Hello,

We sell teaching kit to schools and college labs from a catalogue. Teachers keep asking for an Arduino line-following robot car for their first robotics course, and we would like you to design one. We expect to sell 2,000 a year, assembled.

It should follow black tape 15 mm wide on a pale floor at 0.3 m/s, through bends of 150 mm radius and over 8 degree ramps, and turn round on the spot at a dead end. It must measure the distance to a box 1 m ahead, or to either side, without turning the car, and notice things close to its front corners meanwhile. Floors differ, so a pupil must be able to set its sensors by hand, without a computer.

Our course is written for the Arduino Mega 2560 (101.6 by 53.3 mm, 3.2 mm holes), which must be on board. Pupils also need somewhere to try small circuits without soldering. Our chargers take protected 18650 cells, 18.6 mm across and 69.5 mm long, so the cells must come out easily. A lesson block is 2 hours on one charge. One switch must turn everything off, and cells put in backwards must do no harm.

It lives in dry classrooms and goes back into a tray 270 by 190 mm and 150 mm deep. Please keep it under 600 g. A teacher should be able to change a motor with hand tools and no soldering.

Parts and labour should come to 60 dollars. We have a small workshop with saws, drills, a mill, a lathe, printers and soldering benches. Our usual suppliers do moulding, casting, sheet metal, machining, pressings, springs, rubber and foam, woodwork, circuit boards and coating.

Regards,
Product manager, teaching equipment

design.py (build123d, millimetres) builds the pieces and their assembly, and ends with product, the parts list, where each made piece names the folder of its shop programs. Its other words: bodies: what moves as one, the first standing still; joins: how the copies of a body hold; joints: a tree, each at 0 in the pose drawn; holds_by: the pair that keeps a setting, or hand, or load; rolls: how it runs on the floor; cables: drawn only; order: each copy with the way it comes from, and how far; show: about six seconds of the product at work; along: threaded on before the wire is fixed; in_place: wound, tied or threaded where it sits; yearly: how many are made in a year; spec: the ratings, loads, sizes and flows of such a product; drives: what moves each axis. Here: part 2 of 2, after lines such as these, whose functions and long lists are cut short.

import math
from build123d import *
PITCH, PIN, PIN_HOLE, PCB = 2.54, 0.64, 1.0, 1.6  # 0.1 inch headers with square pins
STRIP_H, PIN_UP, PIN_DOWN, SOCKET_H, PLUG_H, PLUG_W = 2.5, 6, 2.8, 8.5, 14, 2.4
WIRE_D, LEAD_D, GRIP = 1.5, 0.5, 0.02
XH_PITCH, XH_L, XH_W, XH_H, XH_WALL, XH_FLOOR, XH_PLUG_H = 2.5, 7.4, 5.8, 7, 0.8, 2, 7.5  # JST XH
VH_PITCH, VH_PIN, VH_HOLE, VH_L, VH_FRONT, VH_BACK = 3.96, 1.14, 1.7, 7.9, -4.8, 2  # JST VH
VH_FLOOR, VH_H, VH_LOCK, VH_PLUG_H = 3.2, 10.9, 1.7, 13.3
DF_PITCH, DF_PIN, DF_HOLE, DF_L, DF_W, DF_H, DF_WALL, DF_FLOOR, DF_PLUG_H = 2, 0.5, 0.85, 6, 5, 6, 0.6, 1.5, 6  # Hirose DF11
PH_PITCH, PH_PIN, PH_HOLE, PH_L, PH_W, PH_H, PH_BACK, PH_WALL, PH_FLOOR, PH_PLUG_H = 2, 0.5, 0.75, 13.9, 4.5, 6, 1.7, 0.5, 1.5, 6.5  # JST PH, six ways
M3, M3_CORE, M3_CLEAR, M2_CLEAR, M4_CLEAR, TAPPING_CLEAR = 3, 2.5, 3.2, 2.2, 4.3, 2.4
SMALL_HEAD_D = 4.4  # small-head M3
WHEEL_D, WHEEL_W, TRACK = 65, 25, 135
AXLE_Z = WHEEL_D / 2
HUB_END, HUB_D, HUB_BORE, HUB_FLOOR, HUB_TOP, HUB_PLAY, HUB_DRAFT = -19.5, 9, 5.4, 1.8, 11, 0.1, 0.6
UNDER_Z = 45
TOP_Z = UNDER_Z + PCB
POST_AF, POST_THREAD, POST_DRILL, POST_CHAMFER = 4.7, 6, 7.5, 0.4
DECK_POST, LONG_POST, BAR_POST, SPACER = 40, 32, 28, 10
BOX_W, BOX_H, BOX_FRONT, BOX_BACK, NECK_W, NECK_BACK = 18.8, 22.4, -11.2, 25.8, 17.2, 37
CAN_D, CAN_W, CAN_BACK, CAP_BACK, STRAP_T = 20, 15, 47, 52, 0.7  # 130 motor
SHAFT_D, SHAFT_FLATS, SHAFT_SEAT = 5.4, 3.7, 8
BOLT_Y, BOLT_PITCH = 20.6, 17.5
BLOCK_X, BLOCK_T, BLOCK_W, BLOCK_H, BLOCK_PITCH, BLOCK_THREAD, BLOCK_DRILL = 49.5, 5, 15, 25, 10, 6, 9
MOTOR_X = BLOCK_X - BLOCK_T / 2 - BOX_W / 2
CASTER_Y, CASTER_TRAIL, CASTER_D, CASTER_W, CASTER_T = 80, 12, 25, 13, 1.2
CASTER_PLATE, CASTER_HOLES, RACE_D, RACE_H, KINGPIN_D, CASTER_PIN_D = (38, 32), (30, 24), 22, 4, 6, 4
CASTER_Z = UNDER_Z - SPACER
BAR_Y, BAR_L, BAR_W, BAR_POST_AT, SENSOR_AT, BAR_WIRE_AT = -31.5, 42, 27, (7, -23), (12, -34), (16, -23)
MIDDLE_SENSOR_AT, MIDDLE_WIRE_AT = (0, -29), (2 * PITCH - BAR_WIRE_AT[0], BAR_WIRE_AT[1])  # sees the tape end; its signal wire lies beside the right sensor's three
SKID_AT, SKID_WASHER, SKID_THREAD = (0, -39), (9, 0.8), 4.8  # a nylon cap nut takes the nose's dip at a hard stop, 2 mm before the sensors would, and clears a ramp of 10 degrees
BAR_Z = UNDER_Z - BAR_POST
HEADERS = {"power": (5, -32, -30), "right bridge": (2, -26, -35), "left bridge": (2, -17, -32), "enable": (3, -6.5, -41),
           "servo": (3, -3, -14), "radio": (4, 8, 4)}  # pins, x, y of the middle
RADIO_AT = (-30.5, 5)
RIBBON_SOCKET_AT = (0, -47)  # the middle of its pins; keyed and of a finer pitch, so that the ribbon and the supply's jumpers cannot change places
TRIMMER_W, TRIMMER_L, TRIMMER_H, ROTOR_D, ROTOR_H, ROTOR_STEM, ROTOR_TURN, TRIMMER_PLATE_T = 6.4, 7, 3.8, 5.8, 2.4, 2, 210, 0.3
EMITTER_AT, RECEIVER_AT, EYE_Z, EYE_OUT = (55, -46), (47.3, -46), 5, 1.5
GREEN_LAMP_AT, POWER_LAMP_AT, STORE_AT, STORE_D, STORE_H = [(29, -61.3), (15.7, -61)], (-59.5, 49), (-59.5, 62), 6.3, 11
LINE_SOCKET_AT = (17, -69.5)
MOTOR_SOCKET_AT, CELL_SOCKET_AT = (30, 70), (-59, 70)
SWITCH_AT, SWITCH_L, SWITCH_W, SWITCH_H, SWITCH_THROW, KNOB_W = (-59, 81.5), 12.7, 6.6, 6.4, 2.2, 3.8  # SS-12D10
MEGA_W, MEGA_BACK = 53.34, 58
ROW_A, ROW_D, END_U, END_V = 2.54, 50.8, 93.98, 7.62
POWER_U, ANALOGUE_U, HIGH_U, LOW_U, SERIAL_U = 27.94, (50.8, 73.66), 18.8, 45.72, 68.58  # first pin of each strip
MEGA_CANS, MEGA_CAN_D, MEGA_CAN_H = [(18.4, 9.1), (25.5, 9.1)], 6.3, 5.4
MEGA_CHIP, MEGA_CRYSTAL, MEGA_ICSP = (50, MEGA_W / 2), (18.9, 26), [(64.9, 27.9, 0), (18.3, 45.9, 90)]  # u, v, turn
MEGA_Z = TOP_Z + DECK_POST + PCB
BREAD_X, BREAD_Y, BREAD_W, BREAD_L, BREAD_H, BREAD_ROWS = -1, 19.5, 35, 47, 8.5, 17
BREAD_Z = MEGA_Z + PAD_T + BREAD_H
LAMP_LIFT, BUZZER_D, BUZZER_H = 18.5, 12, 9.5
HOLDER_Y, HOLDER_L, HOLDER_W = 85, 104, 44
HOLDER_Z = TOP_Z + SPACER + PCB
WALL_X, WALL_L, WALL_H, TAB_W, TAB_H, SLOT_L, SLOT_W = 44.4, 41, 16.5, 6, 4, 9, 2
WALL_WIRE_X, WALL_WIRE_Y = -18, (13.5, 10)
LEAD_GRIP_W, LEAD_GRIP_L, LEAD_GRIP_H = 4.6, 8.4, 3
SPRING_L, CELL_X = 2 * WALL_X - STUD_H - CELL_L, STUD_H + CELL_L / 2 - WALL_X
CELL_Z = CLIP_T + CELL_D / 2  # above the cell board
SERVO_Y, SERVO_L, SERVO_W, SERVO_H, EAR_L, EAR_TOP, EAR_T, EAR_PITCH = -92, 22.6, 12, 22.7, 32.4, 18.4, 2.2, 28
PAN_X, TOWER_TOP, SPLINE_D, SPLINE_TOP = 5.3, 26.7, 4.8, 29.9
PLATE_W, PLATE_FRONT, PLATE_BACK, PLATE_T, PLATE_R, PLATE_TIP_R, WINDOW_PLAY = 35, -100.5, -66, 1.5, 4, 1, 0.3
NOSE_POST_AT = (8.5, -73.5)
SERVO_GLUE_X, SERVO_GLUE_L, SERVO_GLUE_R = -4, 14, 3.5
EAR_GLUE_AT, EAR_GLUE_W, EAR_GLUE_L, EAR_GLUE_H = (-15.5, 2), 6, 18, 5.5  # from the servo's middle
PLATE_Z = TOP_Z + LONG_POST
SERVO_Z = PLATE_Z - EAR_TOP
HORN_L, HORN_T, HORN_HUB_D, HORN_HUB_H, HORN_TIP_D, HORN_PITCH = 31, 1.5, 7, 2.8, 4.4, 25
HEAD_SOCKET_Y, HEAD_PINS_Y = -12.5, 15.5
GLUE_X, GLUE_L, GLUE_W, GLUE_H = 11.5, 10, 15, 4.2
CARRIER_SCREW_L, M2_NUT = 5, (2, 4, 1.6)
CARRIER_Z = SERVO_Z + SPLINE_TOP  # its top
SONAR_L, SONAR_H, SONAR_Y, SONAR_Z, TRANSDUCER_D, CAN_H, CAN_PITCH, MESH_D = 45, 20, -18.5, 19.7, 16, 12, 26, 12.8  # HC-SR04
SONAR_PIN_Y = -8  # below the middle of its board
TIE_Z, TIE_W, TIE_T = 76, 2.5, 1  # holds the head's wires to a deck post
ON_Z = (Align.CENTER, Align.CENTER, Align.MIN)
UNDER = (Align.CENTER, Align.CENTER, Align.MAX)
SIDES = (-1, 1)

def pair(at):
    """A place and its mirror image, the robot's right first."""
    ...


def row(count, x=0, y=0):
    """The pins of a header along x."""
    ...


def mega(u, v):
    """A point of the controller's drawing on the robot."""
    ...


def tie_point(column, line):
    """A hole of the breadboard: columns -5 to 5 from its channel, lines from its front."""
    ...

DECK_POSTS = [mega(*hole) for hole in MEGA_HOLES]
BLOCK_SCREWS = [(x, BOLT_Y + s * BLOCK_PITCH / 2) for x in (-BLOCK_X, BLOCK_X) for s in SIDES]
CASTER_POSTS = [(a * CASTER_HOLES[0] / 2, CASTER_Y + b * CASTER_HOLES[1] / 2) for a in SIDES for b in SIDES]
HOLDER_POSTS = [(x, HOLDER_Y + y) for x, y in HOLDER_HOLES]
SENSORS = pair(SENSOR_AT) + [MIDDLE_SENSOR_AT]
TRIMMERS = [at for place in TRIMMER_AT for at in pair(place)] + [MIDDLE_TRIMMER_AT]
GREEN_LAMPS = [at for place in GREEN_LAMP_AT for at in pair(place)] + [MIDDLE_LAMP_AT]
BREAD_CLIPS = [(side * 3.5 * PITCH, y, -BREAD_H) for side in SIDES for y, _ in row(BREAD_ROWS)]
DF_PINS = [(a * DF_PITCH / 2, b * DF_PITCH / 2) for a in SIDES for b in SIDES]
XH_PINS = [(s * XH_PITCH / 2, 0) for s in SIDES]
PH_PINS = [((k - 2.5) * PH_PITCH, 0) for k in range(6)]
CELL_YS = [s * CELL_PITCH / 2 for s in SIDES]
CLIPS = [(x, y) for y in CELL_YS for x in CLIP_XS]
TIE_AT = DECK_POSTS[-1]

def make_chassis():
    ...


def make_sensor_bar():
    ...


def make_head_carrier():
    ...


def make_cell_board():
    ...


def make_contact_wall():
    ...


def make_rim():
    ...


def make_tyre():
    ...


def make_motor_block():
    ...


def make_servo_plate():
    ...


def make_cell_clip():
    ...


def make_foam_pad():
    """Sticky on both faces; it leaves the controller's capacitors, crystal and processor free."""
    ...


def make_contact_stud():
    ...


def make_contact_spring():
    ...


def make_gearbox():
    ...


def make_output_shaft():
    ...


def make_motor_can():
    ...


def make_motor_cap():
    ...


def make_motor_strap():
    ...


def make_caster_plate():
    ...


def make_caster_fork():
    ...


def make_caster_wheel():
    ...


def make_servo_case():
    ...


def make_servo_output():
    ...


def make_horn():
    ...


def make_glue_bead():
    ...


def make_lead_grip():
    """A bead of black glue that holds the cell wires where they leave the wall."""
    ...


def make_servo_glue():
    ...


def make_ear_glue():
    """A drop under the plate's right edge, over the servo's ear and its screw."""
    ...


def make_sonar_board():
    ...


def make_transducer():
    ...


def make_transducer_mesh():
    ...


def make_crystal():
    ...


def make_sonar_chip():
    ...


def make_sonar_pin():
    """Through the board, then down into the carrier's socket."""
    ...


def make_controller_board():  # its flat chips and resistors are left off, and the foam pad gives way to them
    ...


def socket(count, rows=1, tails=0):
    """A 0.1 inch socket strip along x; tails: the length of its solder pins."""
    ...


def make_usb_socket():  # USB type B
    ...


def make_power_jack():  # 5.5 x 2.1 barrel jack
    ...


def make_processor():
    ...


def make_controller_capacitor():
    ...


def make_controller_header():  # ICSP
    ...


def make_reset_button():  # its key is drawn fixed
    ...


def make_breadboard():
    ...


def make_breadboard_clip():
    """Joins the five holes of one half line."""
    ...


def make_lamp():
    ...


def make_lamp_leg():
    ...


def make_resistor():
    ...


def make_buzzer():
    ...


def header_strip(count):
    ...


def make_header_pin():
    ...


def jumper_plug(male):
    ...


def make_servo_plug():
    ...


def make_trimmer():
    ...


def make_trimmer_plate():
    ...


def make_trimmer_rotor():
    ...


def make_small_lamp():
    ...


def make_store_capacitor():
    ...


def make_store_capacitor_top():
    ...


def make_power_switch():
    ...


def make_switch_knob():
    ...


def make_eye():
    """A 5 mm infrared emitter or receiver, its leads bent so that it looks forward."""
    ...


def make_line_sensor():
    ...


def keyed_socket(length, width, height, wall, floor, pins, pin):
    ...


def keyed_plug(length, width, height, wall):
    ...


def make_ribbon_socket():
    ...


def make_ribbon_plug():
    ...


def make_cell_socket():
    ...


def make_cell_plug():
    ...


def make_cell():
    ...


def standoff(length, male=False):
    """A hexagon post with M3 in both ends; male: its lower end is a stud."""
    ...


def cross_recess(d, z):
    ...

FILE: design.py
def pan_screw(d, length, head_d, head_h, point=0):
    with BuildPart() as screw:
        Cylinder(head_d / 2, head_h, align=ON_Z)
        fillet(screw.edges().sort_by(Axis.Z)[-1], 0.55 * head_h)
        Cylinder(d / 2, length - point, align=UNDER)
        if point:
            with Locations((0, 0, point - length)):
                Cone(0.2, d / 2, point, align=UNDER)
        extrude(cross_recess(d, head_h), amount=-0.6 * head_h, mode=Mode.SUBTRACT)
    return screw.part


def make_plate_stud():
    with BuildPart() as stud:
        Cylinder(M3 / 2, 6, align=ON_Z)
    return stud.part


def nut(d, flats, height, collar=0):
    """collar: the height over the nylon insert of a lock nut."""
    with BuildPart() as hexagon:
        with BuildSketch():
            RegularPolygon(flats / 2, 6, major_radius=False)
        extrude(amount=height)
        if collar:
            Cylinder(flats / 2 - 0.15, collar, align=ON_Z)
        Hole(d / 2)
    return hexagon.part


def make_skid():  # DIN 1587 M4
    hexagon = nut(4, 7, 3.2)
    with BuildPart() as skid:
        Cylinder(3.3, 8, align=ON_Z)
        fillet(skid.edges().sort_by(Axis.Z)[-1], 3.2)
        add(hexagon)
        Cylinder(2, SKID_THREAD, align=ON_Z, mode=Mode.SUBTRACT)
    return skid.part


def make_skid_washer():
    with BuildPart() as washer:
        Cylinder(SKID_WASHER[0] / 2, SKID_WASHER[1], align=ON_Z)
        Hole(M4_CLEAR / 2)
    return washer.part


def make_cable_tie():
    """Drawn tight round a post and the four wires that lie side by side on its front face."""
    flat, corner = POST_AF / 2, POST_AF / 2 / math.cos(math.radians(30))
    side = [(corner / 2, flat), (corner, 0), (2 * WIRE_D + 0.2, -flat - WIRE_D / 2), (2 * WIRE_D - 0.2, -flat - WIRE_D - 0.1)]
    with BuildPart() as tie:
        with BuildSketch():
            inside = Polygon(*reversed(side), *[(-x, y) for x, y in side], align=None, mode=Mode.PRIVATE)
            offset(inside, TIE_T, mode=Mode.ADD)
            add(inside, mode=Mode.SUBTRACT)
        extrude(amount=TIE_W / 2, both=True)
        with Locations((0, flat + TIE_T / 2, 0)):  # head
            Box(4, 3.5, 4.5, align=(Align.CENTER, Align.MIN, Align.CENTER))
    return tie.part


# ---------------------------------------------------------------- wiring

def on_header(name, k):
    return (*row(*HEADERS[name])[k], TOP_Z + STRIP_H)


def on_head(k):
    return (*row(8, PAN_X, SERVO_Y + HEAD_PINS_Y)[k], CARRIER_Z + STRIP_H)


def on_mega(first_u, k, v):
    return (*mega(first_u + k * PITCH, v), MEGA_Z + SOCKET_H)


def on_end(line, k):
    """A socket of the double row at the controller's front end."""
    return on_mega(END_U, line, END_V + k * PITCH)


def on_bread(column, line):
    return (*tie_point(column, line), BREAD_Z)


COLOURS = {"pink": "#d23552", "brown": "#8a6248", "orange": "#e2702c", "white": "#ece6e2", "black": "#1a1a1c", "green": "#12805f",
           "yellow": "#d9bd3c", "red": "#c22532", "violet": "#8c5596", "blue": "#1f4fa3", "grey": "#9b9aa0", "teal": "#14b39f", "lilac": "#aaa3c8"}
RIBBON = [(-15, -38, 123), (-13.5, -46, 127), (-13, -56, 121), (-11, -60, 106), (-7.5, -57, 88), (-4.5, -51, 73), (-2.5, -47.5, 63)]  # the way of its violet wire
RIBBON_ENDS = [(RIBBON_SOCKET_AT[0] + x, RIBBON_SOCKET_AT[1], TOP_Z + PH_FLOOR + PH_PLUG_H) for x, _ in PH_PINS]  # crimped into one keyed plug


def service_loop(lane):
    """A wire of the head runs down through the cable tie and hangs in a loop under the controller, which pays out as the head turns."""
    x, y = TIE_AT[0] + (lane - 1.5) * WIRE_D, TIE_AT[1] - (POST_AF + WIRE_D) / 2
    return [(x, y, TIE_Z + 2), (x, y, TIE_Z - 2), (x, y - 0.5, 64), (x - 0.5, -17, 54), (x - 1.5, -26, 52), (x - 3.5, -34, 58), (x - 7, -38, 69)]


# colour, from, to, points on the way. Each end has a plug of its own, but those in BARE, which are solid wire, and RIBBON_ENDS; the head's four wires are stranded.
JUMPERS = [
    ("pink", on_header("power", 0), on_mega(POWER_U, 4, ROW_A), [(-34, -32, 72), (-28.5, -37, 81), (-28, -33, 89), (-28, -18, 90), (-28.5, 22, 88), (-29.5, 38, 93), (-29.5, 35, 107), (-27, 26, 115)]),
    ("brown", on_header("power", 1), on_mega(POWER_U, 5, ROW_A), [(-32, -31, 71), (-28, -35, 79), (-28.5, -31, 87), (-29, -17, 88), (-29.5, 23, 86), (-31, 40, 92), (-31, 36, 106), (-27, 24, 114)]),
    ("orange", on_header("radio", 0), on_mega(POWER_U, 3, ROW_A), [(-4, 8, 74), (-19, 20, 80), (-29, 34, 85), (-33, 42, 98), (-33, 35, 111), (-28, 28, 116)]),
    ("white", on_header("power", 2), on_head(0), [(-29, -32, 72), (-24, -28, 79), (-14, -15, 83), (1, -11, 83), *service_loop(0),
                                                  (-10, -38.5, 76), (-20, -40, 80), (-22, -45, 85), (-17, -47.5, 92), (-11, -48.5, 98), (-6, -54, 103)]),
    ("teal", on_end(0, 16), on_head(1), [(22, -31, 116), (25, -22, 113), (29, -16, 102), (29, -12, 88), (24, -10, 83.5), (15, -11, 83), *service_loop(2),
                                         (-6, -42, 76), (-11, -46.5, 84), (-10.5, -47, 92), (-8, -47.5, 100), (-3.5, -52, 107)]),
    ("grey", on_end(1, 16), on_head(2), [(23.5, -35, 116), (28, -28, 114), (30.5, -23, 102), (29.5, -18, 86), (24, -13, 81.5), (16, -11.5, 81.5), *service_loop(3),
                                         (-2.5, -43, 77), (-6.5, -46.5, 86), (-6, -47, 93), (-4, -47.5, 101), (-0.5, -53, 108)]),
    ("black", on_header("radio", 1), on_head(3), [(5.5, 3, 72), (4, -1, 81), (4, -7, 85), (7, -10.8, 83), *service_loop(1),
                                                  (-8, -40.5, 76), (-15, -42, 80), (-16, -46, 86), (-10, -49.5, 93), (-2, -52, 97), (4, -59, 103)]),
    ("green", on_header("right bridge", 0), on_mega(LOW_U, 3, ROW_D), [(-27, -37, 73), (-23, -36, 82), (-4, -24, 84), (24, -12, 84), (37, -2, 96), (36, 3, 111), (29.5, 4.5, 117)]),
    ("yellow", on_header("right bridge", 1), on_mega(LOW_U, 4, ROW_D), [(-24.5, -36, 72), (-20, -34, 80), (-3, -25, 82.5), (26, -13, 83), (39, -3, 96), (37.5, 1, 111), (29.5, 2, 117)]),
    ("red", on_header("enable", 0), on_mega(LOW_U, 5, ROW_D), [(-12, -41, 72), (-13, -35, 79), (1, -27, 81), (28, -16, 82), (41, -10, 98), (39.5, -7, 114), (31, -2.5, 120)]),
    ("orange", on_header("left bridge", 0), on_mega(HIGH_U, 4, ROW_D), [(-20, -31, 71), (-17, -24, 77), (-2, -3, 79), (12, 1, 81), (29, 1, 83), (41, 5, 99), (35, 19, 112), (27, 27, 106)]),
    ("lilac", on_header("left bridge", 1), on_mega(HIGH_U, 5, ROW_D), [(-15, -30, 70), (-11, -21, 75), (0, -3, 76.5), (12, 0.5, 78), (28, -1, 81), (38, 4, 97), (34, 16, 109), (27, 24, 105)]),
    ("violet", on_header("enable", 1), on_end(0, 9), [(-5, -38, 71), (8, -29, 75), (28, -17, 82), (33, -16, 99), (29.5, -20, 111), (20, -26, 116), (8, -34, 116)]),
    ("blue", on_header("enable", 2), on_end(0, 10), [(-2, -39, 70), (10, -32, 74), (29, -20, 81), (35, -18, 99), (32, -22, 110), (23, -28, 116), (11, -35, 116)]),
    *[(colour, on_end(0, k) if k else on_end(1, 0), RIBBON_ENDS[k], [(x + (k - 2) * WIRE_D, y, z) for x, y, z in RIBBON])
      for k, colour in enumerate(("black", "blue", "violet", "grey", "white", "green"))],
    ("yellow", on_bread(-3, 1), on_end(0, 0), [(-10.5, -2, 112), (-12, -14, 117), (-17, -29, 117)]),
    ("black", on_bread(-4, 16), on_mega(HIGH_U, 3, ROW_D), [(-8, 39, 121), (4, 37, 122), (18, 35, 117), (24, 32, 106)]),
    ("grey", on_bread(-5, 6), on_mega(HIGH_U, 9, ROW_D), [(-11, 17, 123), (4, 20, 125), (19, 18, 119)]),
    ("grey", on_bread(5, 13), on_mega(HIGH_U, 1, ROW_D), [(18, 32, 122), (26, 34, 118), (27.5, 36, 107)]),
    ("white", on_bread(-3, 4), on_mega(ANALOGUE_U[0], 0, ROW_A), [(-14, 10, 121), (-21, 10, 118), (-24, 8, 106)]),
    ("white", on_bread(-1, 16), on_bread(5, 16), [(-2.5, 42, 108), (4, 45, 109), (11, 42, 108)]),
]
BARE = [*[on_mega(HIGH_U, k, ROW_D) for k in (1, 3, 4, 5)], on_mega(ANALOGUE_U[0], 0, ROW_A), on_bread(-3, 1), on_bread(-1, 16), on_bread(5, 16)]
HEAD_WIRES_Y = -68  # ahead of this the head's wires turn with it
SERVO_LEAD = [(17, -87, 62), (10, -81, 59), (1, -76, 56), (-6, -68, 55), (-14, -65, 60), (-15.5, -54, 66), (-16, -43, 71), (-15, -31, 74),
              (-13.5, -12, 74), (-15, 12, 74), (-12, 33, 74), (-2, 38, 74), (3, 28, 74), (-3, 14, 78), (-5, -2, 76), (-3.5, -11, 71)]  # its spare length lies under the controller

PLUGGED = [end for _, a, b, _ in JUMPERS for end in (a, b) if end not in BARE + RIBBON_ENDS]
ALL_PINS = [on_header(name, k) for name, header in HEADERS.items() for k in range(header[0])] + [on_head(k) for k in range(8)]
SOCKET_PLUGS = [end for end in ALL_PINS if end in PLUGGED]
PIN_PLUGS = [end for end in PLUGGED if end not in ALL_PINS]
UP, DOWN = (0, 0, 1), (0, 0, -1)


def cable(colour, start, way, end, d=WIRE_D):
    """A wire from start to end, each (place, direction), smoothly through the points of its way."""
    points = [start[0], *way, end[0]]
    turns = [(Vector(b) - Vector(a)).normalized() + (Vector(c) - Vector(b)).normalized() for a, b, c in zip(points, points[1:], points[2:])]
    ways = [start[1], *[tuple(turn.normalized()) for turn in turns], end[1]]
    return {"d": d, "finish": COLOURS[colour] + " plastic",
            "through": [["head" if y < HEAD_WIRES_Y and z > CARRIER_Z else "chassis", [x, y, z], list(w)] for (x, y, z), w in zip(points, ways)]}


def mouth(end):
    """Where the wire leaves its plug."""
    return end[0], end[1], end[2] + (0 if end in BARE + RIBBON_ENDS else PLUG_H)


def wiring():
    wires = [cable(colour, (mouth(a), UP), way, (mouth(b), DOWN)) for colour, a, b, way in JUMPERS]
    for k, colour in enumerate(("brown", "red", "orange")):
        way = [(x + (k - 1) * 0.8, y, z + (k - 1)) for x, y, z in SERVO_LEAD]
        wires.append(cable(colour, ((SERVO_L / 2, SERVO_Y, SERVO_Z + 2 + k), (1, 0, 0)), way, (mouth(on_header("servo", k)), DOWN), 1.1))
    xh_z, vh_z, wall_x = UNDER_Z - XH_FLOOR - XH_PLUG_H, UNDER_Z - VH_FLOOR - VH_PLUG_H, -WALL_X - PCB
    for colour, s, height in zip(("red", "black"), SIDES, WALL_WIRE_Y):
        way = [(wall_x - LEAD_GRIP_H - 1, HOLDER_Y + WALL_WIRE_X - 0.2, HOLDER_Z + height - 0.2), (-57, 63 + s, 66 - s), (-65, 56, 60 - 2 * s), (-71 + s, 53, 50), (-69 + s, 54, 36), (-65 + s, 58, 24), (-60 + 2 * s, 66, 22)]
        wires.append(cable(colour, ((wall_x, HOLDER_Y + WALL_WIRE_X, HOLDER_Z + height), (-1, 0, 0)), way, ((CELL_SOCKET_AT[0] + s * VH_PITCH / 2, CELL_SOCKET_AT[1], vh_z), UP), 1.5))
        for side, (x, y) in zip(SIDES, pair(MOTOR_SOCKET_AT)):
            tab = (side * MOTOR_X, CAP_BACK + 2, AXLE_Z + s * (CAN_D - 5) / 2)
            way = {"red": [(side * (MOTOR_X - 1), 60, 23.5), (x + side * 2 + s, 68, 23.5)],
                   "black": [(side * MOTOR_X, 59, 38), (side * (MOTOR_X + 1), 61, 30), (x + side * 7, 63, 21), (x + side * 2 + s, 68, 21)]}[colour]
            wires.append(cable(colour, (tab, (0, 1, 0)), way, ((x + s * XH_PITCH / 2, y, xh_z), UP)))
    for (x, y), bar in zip(pair(LINE_SOCKET_AT), pair(BAR_WIRE_AT)):
        for colour, (u, v), at in zip(("red", "white", "black", "green"), DF_PINS, row(3, *bar) + ([MIDDLE_WIRE_AT] if x < 0 else [])):
            plug = (x + u, y + v, UNDER_Z - DF_FLOOR - DF_PLUG_H)
            way = [(x + u, y + v + 4.5, plug[2] - 4.5 + v), (at[0], -48, 31), (at[0], -30, 27)]
            wires.append(cable(colour, (plug, DOWN), way, ((*at, BAR_Z), DOWN), 1.1))
    return wires


# ---------------------------------------------------------------- assembly

def facing(at, way, x_dir=None):
    """A place whose z points that way."""
    return Location(Plane(at, x_dir=x_dir, z_dir=way))


def hanging(x, y, z):
    """A place turned over about y."""
    return Location((x, y, z), (0, 180, 0))


def span(name, first, last):
    return [f"{name}-{n}" for n in range(first, last + 1)]


def put(names, way=UP, travel=30):
    return {"put": [names] if isinstance(names, str) else names, "from": list(way), "travel": travel}


if __name__ == "__main__":
    motors = [Location((side * MOTOR_X, 0, AXLE_Z)) for side in SIDES]
    wheels = [facing((side * TRACK / 2, 0, AXLE_Z), (side, 0, 0), (0, 1, 0)) for side in SIDES]
    bolts = [(side, AXLE_Z + s * BOLT_PITCH / 2) for side in SIDES for s in SIDES]
    caster, servo = Location((0, CASTER_Y, CASTER_Z)), Location((0, SERVO_Y, SERVO_Z))
    head = Location((PAN_X, SERVO_Y, CARRIER_Z))
    sonar = head * facing((0, SONAR_Y, SONAR_Z), (0, -1, 0), (1, 0, 0))
    strips = [*HEADERS.values(), (8, PAN_X, SERVO_Y + HEAD_PINS_Y)]
    strip_places = lambda count: [Location((x, y, CARRIER_Z if count == 8 else TOP_Z)) for n, x, y in strips if n == count]
    along_mega = lambda u, count, v: Location((*mega(u + (count - 1) * PITCH / 2, v), MEGA_Z), (0, 0, 90))
    on_controller = lambda u, v, turn=0: Location((*mega(u, v), MEGA_Z), (0, 0, turn))
    midway = lambda a, b, lift=0: Location((Vector(on_bread(*a)) + Vector(on_bread(*b))) / 2 + Vector(0, 0, lift))
    blue_legs, red_legs = [(-5, 0), (-5, 1)], [(-1, 1), (-1, 2)]
    screws_down = [(*at, TOP_Z) for at in BLOCK_SCREWS + pair(BAR_POST_AT)]
    screws_up = ([(*at, CASTER_Z - CASTER_T) for at in CASTER_POSTS] + [(*at, BAR_Z - PCB) for at in pair(BAR_POST_AT)]
                 + [(*at, UNDER_Z) for at in pair(NOSE_POST_AT)])
    post_nuts = [Location((*at, TOP_Z)) for at in CASTER_POSTS] + [hanging(*at, UNDER_Z) for at in HOLDER_POSTS + DECK_POSTS]
    bread = Location((BREAD_X, BREAD_Y, BREAD_Z))
    ribbon = Location((*RIBBON_SOCKET_AT, TOP_Z)) * Pos(Y=PH_BACK - PH_W / 2)

    rim, tyre, block, wall = make_rim(), make_tyre(), make_motor_block(), make_contact_wall()
    deck_post, long_post, bar_post, spacer = standoff(DECK_POST, male=True), standoff(LONG_POST), standoff(BAR_POST), standoff(SPACER, male=True)
    gearbox, shaft, can, cap, strap = make_gearbox(), make_output_shaft(), make_motor_can(), make_motor_cap(), make_motor_strap()
    small_lamp, bread_clip, sonar_pin = make_small_lamp(), make_breadboard_clip(), make_sonar_pin()
    stud, spring, clip, cell, bead = make_contact_stud(), make_contact_spring(), make_cell_clip(), make_cell(), make_glue_bead()
    transducer, mesh, sonar_chip, eye, line_sensor = make_transducer(), make_transducer_mesh(), make_sonar_chip(), make_eye(), make_line_sensor()
    trimmer, trimmer_plate, rotor, lamp, leg, resistor = make_trimmer(), make_trimmer_plate(), make_trimmer_rotor(), make_lamp(), make_lamp_leg(), make_resistor()
    strip_2, strip_3, pin, socket_plug, pin_plug = header_strip(2), header_strip(3), make_header_pin(), jumper_plug(False), jumper_plug(True)
    strip_5, socket_8, capacitor, icsp, crystal = header_strip(5), socket(8), make_controller_capacitor(), make_controller_header(), make_crystal()
    line_socket, line_plug = keyed_socket(DF_L, DF_W, DF_H, DF_WALL, DF_FLOOR, DF_PINS, DF_PIN), keyed_plug(DF_L, DF_W, DF_PLUG_H, DF_WALL)
    xh_socket, xh_plug = keyed_socket(XH_L, XH_W, XH_H, XH_WALL, XH_FLOOR, XH_PINS, PIN), keyed_plug(XH_L, XH_W, XH_PLUG_H, XH_WALL)
    screw, bolt, deck_screw, plate_stud = pan_screw(M3, 6, 5.6, 2.4), pan_screw(M3, 30, 5.6, 2.4), pan_screw(M3, 6, SMALL_HEAD_D, 1.6), make_plate_stud()
    ear_screw, carrier_screw, hub_screw = pan_screw(2, 6, 4, 1.6), pan_screw(2, CARRIER_SCREW_L, 4, 1.6), pan_screw(2.2, 6.5, 4.2, 1.8, 1.8)
    bolt_nut, small_nut = nut(M3, 5.5, 2.4, 4), nut(*M2_NUT)

    assembly = Compound(children=[
        Location((0, 0, UNDER_Z)) * make_chassis(),  # Chassis-1
        *[place * gearbox for place in motors],  # Gearbox
        *[place * shaft for place in motors],  # Output shaft
        *[place * can for place in motors],  # Motor can
        *[place * cap for place in motors],  # Motor cap
        *[place * strap for place in motors],  # Motor strap
        *[Location((side * BLOCK_X, BOLT_Y, AXLE_Z)) * block for side in SIDES],  # Motor block
        *[facing((side * (BLOCK_X + BLOCK_T / 2), BOLT_Y, z), (side, 0, 0)) * bolt for side, z in bolts],  # Motor bolt
        *[facing((side * (MOTOR_X - BOX_W / 2), BOLT_Y, z), (-side, 0, 0), (0, 1, 0)) * bolt_nut for side, z in bolts],  # Motor nut
        *[place * rim for place in wheels],  # Rim
        *[place * tyre for place in wheels],  # Tyre
        *[place * Pos(Z=HUB_END + SHAFT_SEAT + HUB_FLOOR) * hub_screw for place in wheels],  # Hub screw
        caster * make_caster_plate(),  # Caster plate-1
        caster * make_caster_fork(),  # Caster fork-1
        facing((0, CASTER_Y + CASTER_TRAIL, CASTER_D / 2), (1, 0, 0)) * make_caster_wheel(),  # Caster wheel-1
        *[place * spacer for place in [hanging(*at, UNDER_Z) for at in CASTER_POSTS] + [Location((*at, TOP_Z)) for at in HOLDER_POSTS]],  # Spacer
        *[Location((*at, BAR_Z)) * bar_post for at in pair(BAR_POST_AT)],  # Bar post
        *[Location((*at, TOP_Z)) * long_post for at in pair(NOSE_POST_AT)],  # Long post
        *[Location((*at, TOP_Z)) * deck_post for at in DECK_POSTS],  # Deck post
        *[place * bolt_nut for place in post_nuts],  # Post nut
        Location((*TIE_AT, TIE_Z)) * make_cable_tie(),  # Cable tie-1
        *[place * screw for place in [Location(at) for at in screws_down] + [hanging(*at) for at in screws_up]],  # Screw
        hanging(0, BAR_Y, BAR_Z) * make_sensor_bar(),  # Sensor bar-1
        *[hanging(*at, BAR_Z - PCB) * line_sensor for at in SENSORS],  # Line sensor
        Location((*SKID_AT, BAR_Z)) * pan_screw(4, 6, 8, 3.1),  # Skid screw-1
        hanging(*SKID_AT, BAR_Z - PCB) * make_skid_washer(),  # Skid washer-1
        hanging(*SKID_AT, BAR_Z - PCB - SKID_WASHER[1]) * make_skid(),  # Skid-1
        *[hanging(*at, UNDER_Z) * line_socket for at in pair(LINE_SOCKET_AT)],  # Line socket
        *[hanging(*at, UNDER_Z - DF_FLOOR) * line_plug for at in pair(LINE_SOCKET_AT)],  # Line plug
        *[hanging(*at, UNDER_Z) * xh_socket for at in pair(MOTOR_SOCKET_AT)],  # XH socket
        *[hanging(*at, UNDER_Z - XH_FLOOR) * xh_plug for at in pair(MOTOR_SOCKET_AT)],  # XH plug
        hanging(*CELL_SOCKET_AT, UNDER_Z) * make_cell_socket(),  # Cell socket-1
        hanging(*CELL_SOCKET_AT, UNDER_Z - VH_FLOOR) * make_cell_plug(),  # Cell plug-1
        *[Location((*at, TOP_Z)) * eye for at in pair(EMITTER_AT)],  # Infrared emitter
        *[Location((*at, TOP_Z)) * eye for at in pair(RECEIVER_AT)],  # Infrared receiver
        *[Location((*at, TOP_Z)) * trimmer for at in TRIMMERS],  # Trimmer
        *[Location((*at, TOP_Z + TRIMMER_H)) * trimmer_plate for at in TRIMMERS],  # Trimmer plate
        *[Location((*at, TOP_Z + TRIMMER_H)) * rotor for at in TRIMMERS],  # Trimmer rotor
        *[Location((*at, TOP_Z)) * small_lamp for at in GREEN_LAMPS],  # Green lamp
        Location((*POWER_LAMP_AT, TOP_Z)) * small_lamp,  # Power lamp-1
        Location((*STORE_AT, TOP_Z)) * make_store_capacitor(),  # Store capacitor-1
        Location((*STORE_AT, TOP_Z + STORE_H - 0.5)) * make_store_capacitor_top(),  # Store capacitor top-1
        Location((*SWITCH_AT, TOP_Z)) * make_power_switch(),  # Power switch-1
        Location((*SWITCH_AT, TOP_Z)) * Pos(0, -SWITCH_THROW / 2, SWITCH_H - 0.55) * make_switch_knob(),  # Switch knob-1
        Location((*RADIO_AT, TOP_Z)) * socket(4, 1, PCB + 0.8),  # Radio socket-1
        ribbon * make_ribbon_socket(),  # Ribbon socket-1
        ribbon * Pos(Z=PH_FLOOR) * make_ribbon_plug(),  # Ribbon plug-1
        *[place * strip_2 for place in strip_places(2)],  # Header 2
        *[place * strip_3 for place in strip_places(3)],  # Header 3
        *[place * header_strip(4) for place in strip_places(4)],  # Header 4
        *[place * strip_5 for place in strip_places(5)],  # Header 5
        *[place * header_strip(8) for place in strip_places(8)],  # Header 8
        *[Location((x, y, z - STRIP_H)) * pin for x, y, z in ALL_PINS],  # Header pin
        *[Location(at) * socket_plug for at in SOCKET_PLUGS],  # Socket plug
        *[Location(at) * pin_plug for at in PIN_PLUGS],  # Pin plug
        Location(on_header("servo", 1)) * make_servo_plug(),  # Servo plug-1
        Location((0, HOLDER_Y, HOLDER_Z - PCB)) * make_cell_board(),  # Cell board-1
        *[facing((side * (WALL_X + PCB), HOLDER_Y, HOLDER_Z), (-side, 0, 0), (0, -side, 0)) * wall for side in SIDES],  # Contact wall
        facing((-WALL_X - PCB, HOLDER_Y + WALL_WIRE_X, HOLDER_Z + sum(WALL_WIRE_Y) / 2), (-1, 0, 0), (0, -1, 0)) * make_lead_grip(),  # Lead grip-1
        *[facing((-WALL_X, HOLDER_Y + y, HOLDER_Z + CELL_Z), (1, 0, 0)) * stud for y in CELL_YS],  # Contact stud
        *[facing((WALL_X, HOLDER_Y + y, HOLDER_Z + CELL_Z), (-1, 0, 0)) * spring for y in CELL_YS],  # Contact spring

        *[Location((x, HOLDER_Y + y, HOLDER_Z)) * clip for x, y in CLIPS],  # Cell clip
        *[facing((CELL_X, HOLDER_Y + y, HOLDER_Z + CELL_Z), (-1, 0, 0)) * cell for y in CELL_YS],  # Cell
        Location((0, 0, MEGA_Z)) * make_controller_board(),  # Controller board-1
        *[along_mega(u, 8, v) * socket_8 for u, v in ((POWER_U, ROW_A), (ANALOGUE_U[0], ROW_A), (ANALOGUE_U[1], ROW_A), (LOW_U, ROW_D), (SERIAL_U, ROW_D))],  # Controller socket 8
        along_mega(HIGH_U, 10, ROW_D) * socket(10),  # Controller socket 10-1
        on_controller(END_U + PITCH / 2, END_V + 8.5 * PITCH) * socket(18, 2),  # Controller socket 36-1
        on_controller(1.7, 38.1) * make_usb_socket(),  # Controller USB socket-1
        on_controller(4.6, 7.6) * make_power_jack(),  # Controller jack-1
        on_controller(*MEGA_CHIP) * make_processor(),  # Controller processor-1
        *[on_controller(*at) * capacitor for at in MEGA_CANS],  # Controller capacitor
        on_controller(*MEGA_CRYSTAL, 90) * crystal,  # Controller crystal-1
        *[on_controller(*at) * icsp for at in MEGA_ICSP],  # Controller header
        on_controller(5, 48.5) * make_reset_button(),  # Controller reset button-1
        *[Location((*at, z)) * deck_screw for posts, z in ((DECK_POSTS, MEGA_Z), (HOLDER_POSTS, HOLDER_Z)) for at in posts],  # Deck screw
        Location((0, 0, MEGA_Z)) * make_foam_pad(),  # Foam pad-1
        bread * make_breadboard(),  # Breadboard-1
        *[bread * Pos(at) * bread_clip for at in BREAD_CLIPS],  # Breadboard clip
        midway(*blue_legs, LAMP_LIFT) * lamp,  # Blue lamp-1
        midway(*red_legs, LAMP_LIFT) * lamp,  # Red lamp-1
        *[Location(on_bread(*at)) * Pos(Z=LAMP_LIFT) * leg for at in blue_legs],  # Blue lamp leg
        *[Location(on_bread(*at)) * Pos(Z=LAMP_LIFT) * leg for at in red_legs],  # Red lamp leg
        *[midway((column, line), (column, line + 4)) * resistor for column, line in ((-4, 0), (-2, 2))],  # Lamp resistor
        midway((1, 13), (1, 16)) * make_buzzer(),  # Buzzer-1
        Location((0, SERVO_Y, PLATE_Z)) * make_servo_plate(),  # Servo plate-1
        *[hanging(*at, PLATE_Z + PLATE_T) * plate_stud for at in pair(NOSE_POST_AT)],  # Plate stud
        servo * make_servo_case(),  # Servo case-1
        servo * Pos(X=PAN_X) * make_servo_output(),  # Servo output-1
        *[hanging(side * EAR_PITCH / 2, SERVO_Y, PLATE_Z - EAR_T) * ear_screw for side in SIDES],  # Ear screw
        *[Location((side * EAR_PITCH / 2, SERVO_Y, PLATE_Z + PLATE_T), (0, 0, 30)) * small_nut for side in SIDES],  # Ear nut
        Location((SERVO_GLUE_X, SERVO_Y - SERVO_W / 2, PLATE_Z)) * make_servo_glue(),  # Servo glue-1
        servo * Pos(*EAR_GLUE_AT, EAR_TOP) * make_ear_glue(),  # Ear glue-1
        head * make_horn(),  # Horn-1
        head * Pos(Z=-PCB) * make_head_carrier(),  # Head carrier-1
        *[head * hanging(side * HORN_PITCH / 2, 0, -PCB) * carrier_screw for side in SIDES],  # Carrier screw
        *[head * Location((side * HORN_PITCH / 2, 0, HORN_T), (0, 0, 30)) * small_nut for side in SIDES],  # Carrier nut
        head * Pos(Z=HORN_T) * pan_screw(2.2, 4.5, 4.2, 1.8, 1.8),  # Horn screw-1
        *[head * Rot(Z=turn) * Pos(X=GLUE_X) * bead for turn in (180, 0)],  # Glue bead
        head * Pos(Y=HEAD_SOCKET_Y) * socket(4, 1, PIN_DOWN),  # Sonar socket-1
        sonar * make_sonar_board(),  # Sonar board-1
        sonar * Pos(0, SONAR_PIN_Y, -PCB - STRIP_H) * header_strip(4),  # Sonar header-1
        *[sonar * Pos(at) * sonar_pin for at in row(4, 0, SONAR_PIN_Y)],  # Sonar pin
        sonar * Pos(Y=SONAR_H / 2 - 2.6) * crystal,  # Sonar crystal-1
        *[sonar * Pos(side * CAN_PITCH / 2, 0) * transducer for side in SIDES],  # Transducer
        *[sonar * Pos(side * CAN_PITCH / 2, 0, CAN_H - 1.2) * mesh for side in SIDES],  # Transducer mesh
        *[sonar * Pos(x, 1.5, -PCB) * sonar_chip for x in (-15, 0, 15)],  # Sonar chip
    ])

GEARMOTOR = "TT gearbox motor, 130 brushed DC motor 3 to 6 V, ratio 48:1, 200 rpm, 0.08 Nm stall"
SERVO = "SG90 micro servo 4.8 to 6 V, 0.18 Nm, with potentiometer"
SONAR = "HC-SR04 ultrasonic sensor module 5 V 15 mA"
MEGA = "Arduino Mega 2560 controller 5 V"
CASTER = "swivel caster 25 mm, nylon wheel, plate 38 x 32"
WHEEL = "TT wheel 65 x 25 with rubber tyre, for a 5.4 shaft with flats"
HEADER = "pin header 2.54 mm, single row"
BREADBOARD = "mini breadboard, 170 points"
STORE = "electrolytic capacitor 220 uF 16 V, 6.3 x 11"
TRIMMER = "trimmer RM-065 10k"
SWITCH = "slide switch SS-12D10, 0.5 A 50 V DC, with detent"
BLACK, WHITE, WHITE_PAINT, BLUE, TIN = "#17171a plastic", "#eeeae8 plastic", "#eeeae8 paint", "#1d5583 plastic", "nickel"


def made(name, material, finish, **more):
    return {name: {"folder": name.lower().replace(" ", "_"), "material": material, "finish": finish, **more}}


def bought(name, what, finish, grams, material="ABS", **more):
    return {name: {"bought": what, "finish": finish, "grams": grams, "material": material, **more}}


def tapped(*ends):
    return [{"male": False, "d": M3, "pitch": 0.5, "from": list(a), "to": list(b)} for a, b in ends]


def post(name, material, length, grams, male=False):
    foot = {"male": male, "d": M3, "pitch": 0.5, "from": [0, 0, 0], "to": [0, 0, -POST_THREAD if male else POST_THREAD]}
    metal = material.split()[0]
    return bought(name, f"{metal} hexagon standoff M3 x {length}, {'male' if male else 'female'}-female", metal, grams, material,
                  threads=[foot, *tapped(((0, 0, length), (0, 0, length - POST_THREAD)))])


SHORT_M3 = [{"male": True, "d": M3, "pitch": 0.5, "from": [0, 0, 0], "to": [0, 0, -6]}]
PIECES = {
    **made("Chassis", "FR4", "#1b1b1f plastic"), **made("Sensor bar", "FR4", "#1b1b1f plastic"), **made("Head carrier", "FR4", WHITE),
    **made("Cell board", "FR4", "#17648f plastic"), **made("Contact wall", "FR4", "#5c7594 plastic"),
    **made("Servo plate", "aluminium 5052-H32", WHITE_PAINT), **made("Foam pad", "foam", "black foam"),
    **made("Motor block", "aluminium 6061-T6", "aluminium", threads=tapped(*[((0, s * BLOCK_PITCH / 2, BLOCK_H / 2), (0, s * BLOCK_PITCH / 2, BLOCK_H / 2 - BLOCK_THREAD)) for s in SIDES])),
    **made("Cell clip", "phosphor bronze", "tin", flexible=True), **made("Contact spring", "spring steel", "nickel"), **made("Contact stud", "brass C360", "brass"),
    **bought("Rim", WHEEL, "#eab515 plastic", 12), **bought("Tyre", WHEEL, "black rubber", 18, "rubber NR"),
    **post("Deck post", "brass C360", DECK_POST, 6.4, male=True), **post("Long post", "brass C360", LONG_POST, 4.4),
    **post("Bar post", "aluminium 6061-T6", BAR_POST, 1.2), **post("Spacer", "aluminium 6061-T6", SPACER, 0.5, male=True),
    **bought("Gearbox", GEARMOTOR, "#eac81e plastic", 11), **bought("Output shaft", GEARMOTOR, WHITE, 2, "acetal (POM)"),
    **bought("Motor can", GEARMOTOR, "zinc steel", 15, "steel DC01"), **bought("Motor cap", GEARMOTOR, WHITE, 1.5, "PA6"), **bought("Motor strap", GEARMOTOR, "clear", 0.5, "PVC"),
    **bought("Caster plate", CASTER, "zinc steel", 12, "steel DC01"), **bought("Caster fork", CASTER, "zinc steel", 9, "steel DC01"), **bought("Caster wheel", CASTER, WHITE, 5, "PA6"),
    **bought("Servo case", SERVO, "#1c2c96 plastic", 8.5, "PC"), **bought("Servo output", SERVO, WHITE, 0.5, "acetal (POM)"),
    **bought("Horn", "double-arm horn for a 20-tooth spline", WHITE, 0.4, "PA6"), **bought("Glue bead", "hot-melt glue", "#e9e4cb plastic", 0.2, "TPE"),
    **bought("Servo glue", "hot-melt glue, clear", "#8e9ab8 plastic", 0.1, "TPE"), **bought("Ear glue", "hot-melt glue, clear, drop", "#8e9ab8 plastic", 0.2, "TPE"),
    **bought("Lead grip", "hot-melt glue, black", BLACK, 0.1, "TPE"), **bought("Cable tie", "cable tie 2.5 x 100, cut off", BLACK, 0.1, "PA6"),
    **bought("Sonar board", SONAR, "#1f4463 plastic", 3, "FR4"), **bought("Sonar header", SONAR, BLACK, 0.1, "PA6"), **bought("Sonar pin", SONAR, TIN, 0.05, "brass C260"),
    **bought("Sonar crystal", SONAR, TIN, 0.5, "steel DC01"),
    **bought("Transducer", SONAR, "aluminium", 2, "aluminium 1050-H14"), **bought("Transducer mesh", SONAR, BLACK, 0.1, "PA6"), **bought("Sonar chip", SONAR, BLACK, 0.15),
    **bought("Controller board", MEGA, BLUE, 22, "FR4"), **bought("Controller socket 8", MEGA, BLACK, 0.7, "PA6"), **bought("Controller socket 10", MEGA, BLACK, 0.9, "PA6"),
    **bought("Controller socket 36", MEGA, BLACK, 3, "PA6"), **bought("Controller USB socket", MEGA, TIN, 3.3, "steel DC01"), **bought("Controller jack", MEGA, BLACK, 1.5, "PA6"),
    **bought("Controller processor", MEGA, BLACK, 0.6), **bought("Controller capacitor", MEGA, "aluminium", 0.2, "aluminium 1050-H14"), **bought("Controller reset button", MEGA, TIN, 0.2),
    **bought("Controller crystal", MEGA, TIN, 0.5, "steel DC01"), **bought("Controller header", MEGA, BLACK, 0.3, "PA6"),
    **bought("Breadboard", BREADBOARD, WHITE, 8), **bought("Breadboard clip", BREADBOARD, TIN, 0.15, "phosphor bronze"),
    **bought("Blue lamp", "blue LED 5 mm, 3 V 20 mA", "#1f86dc plastic", 0.2, "acrylic"), **bought("Blue lamp leg", "blue LED 5 mm, 3 V 20 mA", TIN, 0.05, "steel DC01"),
    **bought("Red lamp", "red LED 5 mm, 2 V 20 mA", "#d3202f plastic", 0.2, "acrylic"), **bought("Red lamp leg", "red LED 5 mm, 2 V 20 mA", TIN, 0.05, "steel DC01"),
    **bought("Lamp resistor", "resistor 220 ohm 0.25 W", "#d2b24c plastic", 0.1), **bought("Buzzer", "buzzer 12 mm, 5 V 25 mA", BLACK, 1.6),
    **bought("Infrared emitter", "infrared LED 5 mm, 940 nm, 1.3 V 20 mA 0.03 W", "clear", 0.3, "acrylic"), **bought("Infrared receiver", "phototransistor 5 mm, daylight filter", "#0c0c14 plastic", 0.3, "acrylic"),
    **bought("Line sensor", "TCRT5000 reflective infrared sensor", BLACK, 0.4, "PC"),
    **bought("Green lamp", "green LED 3 mm, 2 V 20 mA", "#2c9c55 plastic", 0.1, "acrylic"), **bought("Power lamp", "red LED 3 mm, 2 V 20 mA", "#f0262c plastic", 0.1, "acrylic"),
    **bought("Store capacitor", STORE, "#16281b plastic", 0.5, "PVC"), **bought("Store capacitor top", STORE, "aluminium", 0.05, "aluminium 1050-H14"),
    **bought("Power switch", SWITCH, TIN, 1.2, "steel DC01"), **bought("Switch knob", SWITCH, BLACK, 0.2, "PA6"),
    **bought("Trimmer", TRIMMER, BLACK, 0.2, "bakelite"), **bought("Trimmer plate", TRIMMER, TIN, 0.1, "steel DC01"), **bought("Trimmer rotor", TRIMMER, "#ee8a1c plastic", 0.1, "PA6"),
    **{name: piece for n in (2, 3, 4, 5, 8) for name, piece in bought(f"Header {n}", HEADER, BLACK, 0.02 * n, "PA6").items()}, **bought("Header pin", HEADER, TIN, 0.04, "brass C260"),
    **bought("Radio socket", "socket strip 1 x 4, 2.54 mm, clipped", BLACK, 0.3, "PA6"), **bought("Sonar socket", "socket strip 1 x 4, 2.54 mm", BLACK, 0.3, "PA6"),
    **bought("Line socket", "Hirose DF11-4DP-2DSA socket 2 x 2, keyed, 2 A", BLACK, 0.3, "PA6"), **bought("Line plug", "Hirose DF11-4DS-2C plug 2 x 2, keyed, 2 A", BLACK, 0.2, "PA6"),
    **bought("Ribbon socket", "JST B6B-PH-K socket 1 x 6, keyed, black, 2 A", BLACK, 0.3, "PA6"), **bought("Ribbon plug", "JST PHR-6 plug 1 x 6, keyed, black, 2 A", BLACK, 0.2, "PA6"),
    **bought("XH socket", "JST B2B-XH-A socket, 3 A", WHITE, 0.3, "PA6"), **bought("XH plug", "JST XHP-2 plug, 3 A", WHITE, 0.2, "PA6"),
    **bought("Cell socket", "JST B2P-VH socket, 10 A", WHITE, 0.6, "PA6"), **bought("Cell plug", "JST VHR-2N plug with latch, 10 A", WHITE, 0.6, "PA6"),
    **bought("Socket plug", "jumper plug 2.54 mm, female", BLACK, 0.12, "PA6"), **bought("Pin plug", "jumper plug 2.54 mm, male", BLACK, 0.13, "PA6"),
    **bought("Servo plug", "plug 1 x 3, 2.54 mm, female", BLACK, 0.35, "PA6"),
    **bought("Cell", "protected 18650 lithium-ion cell, 3.7 V 2.0 Ah, button top, with protection circuit (2.5 V, 6 A)", "#1478cc plastic", 46, "steel DC01"),
    **bought("Deck screw", "small-head machine screw M3x6", "zinc steel", 0.5, "steel C45", threads=SHORT_M3),
    **bought("Skid", "nylon cap nut M4, sizes of DIN 1587", WHITE, 0.25, "PA6", threads=[{"male": False, "d": 4, "pitch": 0.7, "from": [0, 0, 0], "to": [0, 0, SKID_THREAD]}]),
    "Plate stud": {"bought": "STUD M3x6", "finish": WHITE_PAINT},  # self-clinching; only its head is white, and is drawn no wider than its shank
    # Screws, deck screws, studs, the skid and the ear nuts get a drop of locking varnish, which is not drawn
    "Screw": {"bought": "ISO7045 M3x6"}, "Motor bolt": {"bought": "ISO7045 M3x30"}, "Motor nut": {"bought": "ISO10511 M3"}, "Post nut": {"bought": "ISO10511 M3"},
    "Skid washer": {"bought": "ISO7089 M4"}, "Skid screw": {"bought": "ISO7045 M4x6"},
    "Ear screw": {"bought": "ISO7045 M2x6"}, "Ear nut": {"bought": "ISO4032 M2"}, "Carrier screw": {"bought": "ISO7045 M2x5"}, "Carrier nut": {"bought": "ISO4032 M2"},
    "Hub screw": {"bought": "TAPPING 2.2x6.5"}, "Horn screw": {"bought": "TAPPING 2.2x4.5"},
}

SONAR_PARTS = ["Sonar board-1", "Sonar header-1", *span("Sonar pin", 1, 4), "Sonar crystal-1", *span("Transducer", 1, 2), *span("Transducer mesh", 1, 2), *span("Sonar chip", 1, 3)]
MEGA_PARTS = ["Controller board-1", *span("Controller socket 8", 1, 5), "Controller socket 10-1", "Controller socket 36-1", "Controller USB socket-1",
              "Controller jack-1", "Controller processor-1", *span("Controller capacitor", 1, 2), "Controller crystal-1", *span("Controller header", 1, 2), "Controller reset button-1"]
CHASSIS_STRIPS = [*span("Header 2", 1, 2), *span("Header 3", 1, 2), "Header 4-1", "Header 5-1"]
CHASSIS_PINS, HEAD_PINS = span("Header pin", 1, len(ALL_PINS) - 8), span("Header pin", len(ALL_PINS) - 7, len(ALL_PINS))
CHASSIS_PLUGS, HEAD_PLUGS = span("Socket plug", 1, len(SOCKET_PLUGS) - 4), span("Socket plug", len(SOCKET_PLUGS) - 3, len(SOCKET_PLUGS))
EYES = span("Infrared emitter", 1, 2) + span("Infrared receiver", 1, 2)
BOARD_LAMPS = span("Green lamp", 1, 5) + ["Power lamp-1"]
LEGS = span("Blue lamp leg", 1, 2) + span("Red lamp leg", 1, 2)


def socket_under(x, y, z):
    """The copy that a male plug stands in."""
    u = MEGA_BACK - y + 0.1
    if z == BREAD_Z:
        return "Breadboard-1"
    if u > END_U:
        return "Controller socket 36-1"
    if x > 0 and u < LOW_U:
        return "Controller socket 10-1"
    return f"Controller socket 8-{1 + sum(u > first for first in ANALOGUE_U) if x < 0 else 4 + (u > SERIAL_U)}"


def apart(plugs):
    """Plugs in batches, so that no two neighbours go on at once."""
    places = SOCKET_PLUGS if plugs[0].startswith("Socket") else PIN_PLUGS
    place, batches = lambda name: places[int(name.rpartition("-")[2]) - 1], []
    for plug in plugs:
        free = [batch for batch in batches if all(math.dist(place(plug), place(other)) > 1.5 * PITCH for other in batch)]
        if free:
            free[0].append(plug)
        else:
            batches.append([plug])
    return batches


def drive_steps(n, side):
    return [{"group": f"drive {n}", "steps": [
        {"put": [f"{part}-{n}" for part in ("Gearbox", "Output shaft", "Motor can", "Motor cap", "Motor strap")]}, put(f"Motor block-{n}", (side, 0, 0)),
        put(span("Motor bolt", 2 * n - 1, 2 * n), (side, 0, 0), 40), put(span("Motor nut", 2 * n - 1, 2 * n), (-side, 0, 0), 10)]},
        put(f"@drive {n}", DOWN), put(span("Screw", 2 * n - 1, 2 * n))]


def wheel_steps(n, side):
    return [put([f"Rim-{n}", f"Tyre-{n}"], (side, 0, 0), 40), put(f"Hub screw-{n}", (side, 0, 0), 40)]


product = {
    "name": "Arduino line-following robot car",
    "yearly": 2000,
    "pieces": PIECES,
    "bodies": {
        "chassis": ["Chassis-1"],
        **{name: [f"{part}-{n}" for part in ("Output shaft", "Rim", "Tyre", "Hub screw")] for n, name in ((1, "right wheel"), (2, "left wheel"))},
        "caster fork": ["Caster fork-1"], "caster wheel": ["Caster wheel-1"], "switch knob": ["Switch knob-1"],
        "head": ["Servo output-1", "Horn-1", "Horn screw-1", "Head carrier-1", *span("Carrier screw", 1, 2), *span("Carrier nut", 1, 2), *span("Glue bead", 1, 2),
                 "Sonar socket-1", "Header 8-1", *HEAD_PINS, *HEAD_PLUGS, *SONAR_PARTS],
        **{f"threshold {n}": [f"Trimmer rotor-{n}"] for n in range(1, 6)},
    },
    "joins": [
        *[[part, "Chassis-1", "solder"] for part in CHASSIS_PINS + EYES + BOARD_LAMPS + span("Trimmer", 1, 5) + span("Line socket", 1, 2) + span("XH socket", 1, 2)
          + ["Cell socket-1", "Radio socket-1", "Ribbon socket-1", "Power switch-1", "Store capacitor-1"]],
        *[[part, "Head carrier-1", "solder"] for part in HEAD_PINS + ["Sonar socket-1"]],
        *[[part, "Sensor bar-1", "solder"] for part in span("Line sensor", 1, 3)],
        *[[part, "Cell board-1", "solder"] for part in span("Contact wall", 1, 2) + span("Cell clip", 1, 4)],
        *[[f"{part}-{n}", wall, "solder"] for part, wall in (("Contact stud", "Contact wall-1"), ("Contact spring", "Contact wall-2")) for n in (1, 2)],
        *[[f"Cell-{n}", clip, "snap"] for n in (1, 2) for clip in span("Cell clip", 2 * n - 1, 2 * n)],  # the springs press each cell on its stud; the cells come out to be charged
        # Plugs, leads and the sonar's pins are held by spring contacts, not by a press fit, and pull out by hand
        *[[f"Line plug-{n}", f"Line socket-{n}", "press"] for n in (1, 2)],
        *[[f"XH plug-{n}", f"XH socket-{n}", "press"] for n in (1, 2)], ["Cell plug-1", "Cell socket-1", "press"], ["Ribbon plug-1", "Ribbon socket-1", "press"],
        *[[f"Socket plug-{n}", f"Header pin-{ALL_PINS.index(at) + 1}", "press"] for n, at in enumerate(SOCKET_PLUGS, 1)],
        *[["Servo plug-1", f"Header pin-{ALL_PINS.index(on_header('servo', k)) + 1}", "press"] for k in range(3)],
        *[[f"Pin plug-{n}", socket_under(*at), "press"] for n, at in enumerate(PIN_PLUGS, 1)],
        *[[part, "Breadboard-1", "press"] for part in LEGS + span("Lamp resistor", 1, 2) + ["Buzzer-1"]],
        *[[part, "Sonar socket-1", "press"] for part in span("Sonar pin", 1, 4)],
        *[[part, "Servo plate-1", "press"] for part in span("Plate stud", 1, 2)],  # clinched: the sheet flows into a groove under the ribbed head
        *[[f"Glue bead-{n}", part, "glue"] for n in (1, 2) for part in ("Head carrier-1", "Horn-1", f"Carrier nut-{n}")],
        ["Servo glue-1", "Servo case-1", "glue"], ["Servo glue-1", "Servo plate-1", "glue"], ["Lead grip-1", "Contact wall-1", "glue"],
        ["Ear glue-1", "Servo case-1", "glue"], ["Ear glue-1", "Servo plate-1", "glue"], ["Cable tie-1", "Deck post-4", "tie"],
        ["Foam pad-1", "Controller board-1", "glue"], ["Breadboard-1", "Foam pad-1", "glue"],
    ],
    "joints": [
        *[{"name": name, "type": "hinge", "on": "chassis", "moves": name, "at": [side * MOTOR_X, 0, AXLE_Z], "axis": [1, 0, 0]} for side, name in zip(SIDES, ("right wheel", "left wheel"))],
        {"name": "pan", "type": "hinge", "on": "chassis", "moves": "head", "at": [PAN_X, SERVO_Y, SERVO_Z + TOWER_TOP - 1], "axis": [0, 0, 1], "range": [-90, 90]},
        {"name": "caster swivel", "type": "hinge", "on": "chassis", "moves": "caster fork", "at": [0, CASTER_Y, CASTER_Z - RACE_H], "axis": [0, 0, 1]},
        {"name": "caster wheel", "type": "hinge", "on": "caster fork", "moves": "caster wheel", "at": [0, CASTER_Y + CASTER_TRAIL, CASTER_D / 2], "axis": [1, 0, 0]},
        {"name": "power", "type": "slide", "on": "chassis", "moves": "switch knob", "at": [*SWITCH_AT, TOP_Z + SWITCH_H], "axis": [0, 1, 0], "range": [0, SWITCH_THROW],
         "holds_by": ["Power switch-1", "Switch knob-1"]},  # on at 0, off at the other end
        *[{"name": f"threshold {n}", "type": "hinge", "on": "chassis", "moves": f"threshold {n}", "at": [*at, TOP_Z + TRIMMER_H], "axis": [0, 0, 1],
           "range": [-ROTOR_TURN / 2, ROTOR_TURN / 2], "holds_by": [f"Trimmer-{n}", f"Trimmer rotor-{n}"]} for n, at in enumerate(TRIMMERS, 1)],
    ],
    "drives": [
        *[{"joint": name, "by": [f"Gearbox-{n}", f"Output shaft-{n}"], "rated": 0.03, "peak": 0.08, "speed": 1200} for n, name in ((1, "right wheel"), (2, "left wheel"))],
        {"joint": "pan", "by": ["Servo case-1", "Servo output-1"], "rated": 0.06, "peak": 0.18, "speed": 500},
    ],
    "rolls": {"along": [0, -1, 0], "wheels": [["right wheel", "Tyre-1"], ["left wheel", "Tyre-2"], ["caster wheel", "Caster wheel-1"]]},
    # Cells, 7.4 V (6.4 to 8.4), 2 A lasting, 3.5 A for a moment: each has its own protector, and a resettable fuse at its minus spring; then the VH plug,
    #   which fits no other socket, a pass transistor and a reverse guard (both DMP3013SFV, 30 V, 12 A). The slide switch, the only stop, works the pass
    #   transistor's gate and carries under 1 mA; with its contact open, every rail is cut from the cells.
    #   Motor rail 7.4 V, 2.7 A at most: DRV8833 bridge (1.5 A lasting a motor), to each gearmotor by an XH plug. It limits each motor to 1.33 A, which is
    #   its stall at 6 V; a tyre slips at about 0.85 A. Inputs green, yellow, orange, red, pulsed to 6 V at most, and enable violet pass the socketed
    #   buffer; blue goes low at a fault of the bridge, or when the cells fall under 6.4 V.
    #   Servo rail 5 V, 0.7 A: its own low-drop regulator, to the servo by its three-wire lead; pulse by the lilac jumper.
    #   Logic rail 5 V, 0.25 A, low-drop regulator behind a diode that keeps USB off the motors, and 4.7 V at the worst start on cells of 6.4 V: controller (pink,
    #   brown), sonar (white, black; trigger teal, echo grey), line sensors (three wires a side, by keyed plugs; the middle one's
    #   signal by the right plug's fourth way, its emitter in series with the right one's), shoulder sensors and two comparator chips (five outputs by
    #   the ribbon, whose keyed PH plug fits no other socket). The controller's pins feed the breadboard's lamps and buzzer, and it returns 3.3 V (orange)
    #   to the radio socket, which stands empty.
    # The head's wires are 128 mm or more from the cable tie to their plugs, and need 108 at the ends of the pan.
    # Ribbon and servo lead are flat cables, drawn as single wires side by side
    "cables": wiring(),
    "order": [
        {"put": ["Chassis-1"]},  # with its chips, regulators and small parts on it
        put(CHASSIS_STRIPS + CHASSIS_PINS), put(EYES + BOARD_LAMPS + ["Radio socket-1", "Ribbon socket-1"]), put(span("Trimmer", 1, 5) + span("Trimmer plate", 1, 5) + span("Trimmer rotor", 1, 5)),
        put(["Power switch-1", "Switch knob-1"]), put(["Store capacitor-1", "Store capacitor top-1"]),
        put(span("Line socket", 1, 2) + span("XH socket", 1, 2) + ["Cell socket-1"], DOWN),
        *[step for n, name in enumerate(span("Spacer", 5, 7) + span("Deck post", 1, 4), 5) for step in (put(name), put(f"Post nut-{n}", DOWN, 10))],
        *drive_steps(1, -1), *drive_steps(2, 1),
        {"group": "caster", "steps": [{"put": ["Caster plate-1", "Caster fork-1", "Caster wheel-1"]}, put(span("Spacer", 1, 4)), put(span("Screw", 7, 10), DOWN)]},
        put("@caster", DOWN), put(span("Post nut", 1, 4), UP, 10),
        {"group": "sensor bar", "steps": [{"put": ["Sensor bar-1"]}, put(span("Line sensor", 1, 3), DOWN), put("Skid screw-1"), put("Skid washer-1", DOWN), put("Skid-1", DOWN),
                                          put(span("Bar post", 1, 2)), put(span("Screw", 11, 12), DOWN)]},
        put("@sensor bar", DOWN), put(span("Screw", 5, 6)), put(span("Line plug", 1, 2) + span("XH plug", 1, 2), DOWN),
        *wheel_steps(1, -1), *wheel_steps(2, 1),
        {"group": "wall 1", "steps": [{"put": ["Contact wall-1"]}, put(span("Contact stud", 1, 2), (1, 0, 0), 15), {"put": ["Lead grip-1"], "in_place": "poured"}]},
        {"group": "wall 2", "steps": [{"put": ["Contact wall-2"]}, put(span("Contact spring", 1, 2), (-1, 0, 0), 15)]},
        {"group": "cell holder", "steps": [{"put": ["Cell board-1"]}, put(span("Cell clip", 1, 4)), put("@wall 1"), put("@wall 2")]},
        put("@cell holder"), put(span("Deck screw", 5, 7)), put("Cell plug-1", DOWN),
        # The studs are clinched before the plate is painted, and the posts are spun onto them
        {"group": "servo", "steps": [{"put": ["Servo plate-1"]}, put(span("Plate stud", 1, 2), UP, 10), put(["Servo case-1", "Servo output-1"], DOWN), put(span("Ear screw", 1, 2), DOWN),
                                     put(span("Ear nut", 1, 2)), {"put": ["Servo glue-1", "Ear glue-1"], "in_place": "poured"}, put(span("Long post", 1, 2), DOWN)]},
        put("@servo"), put(span("Screw", 13, 14), DOWN), put(["Servo plug-1", "Ribbon plug-1"]),
        *map(put, apart(CHASSIS_PLUGS)), {"put": ["Cable tie-1"], "in_place": "tied"},
        put(MEGA_PARTS), put(span("Deck screw", 1, 4)), put("Foam pad-1"), put(["Breadboard-1", *span("Breadboard clip", 1, len(BREAD_CLIPS))]),
        put(span("Lamp resistor", 1, 2) + ["Buzzer-1"]), put(["Blue lamp-1", "Red lamp-1", *LEGS]), *map(put, apart(span("Pin plug", 1, len(PIN_PLUGS)))),
        {"group": "carrier", "steps": [{"put": ["Head carrier-1"]}, put(["Header 8-1", *HEAD_PINS]), put("Sonar socket-1"), put("Horn-1"), put(span("Carrier screw", 1, 2), DOWN),
                                       put(span("Carrier nut", 1, 2)), {"put": span("Glue bead", 1, 2), "in_place": "poured"}]},
        put("@carrier"), put("Horn screw-1"), put(SONAR_PARTS), *map(put, apart(HEAD_PLUGS)),
        put(span("Cell", 1, 2), UP, 40),
    ],
    "show": [
        {"move": {"roll": 220}, "seconds": 1.6}, {"light": True, "seconds": 0.3},
        {"move": {"pan": 80}, "seconds": 0.7}, {"move": {"pan": -80}, "seconds": 1.2}, {"move": {"pan": 0}, "seconds": 0.7},
        {"move": {"roll": 420}, "seconds": 1.6},
    ],
    "spec": {"grams": 450, "size": [164, 229, None], "volts": 7.4, "watts": 6, "run_hours": 2},
}
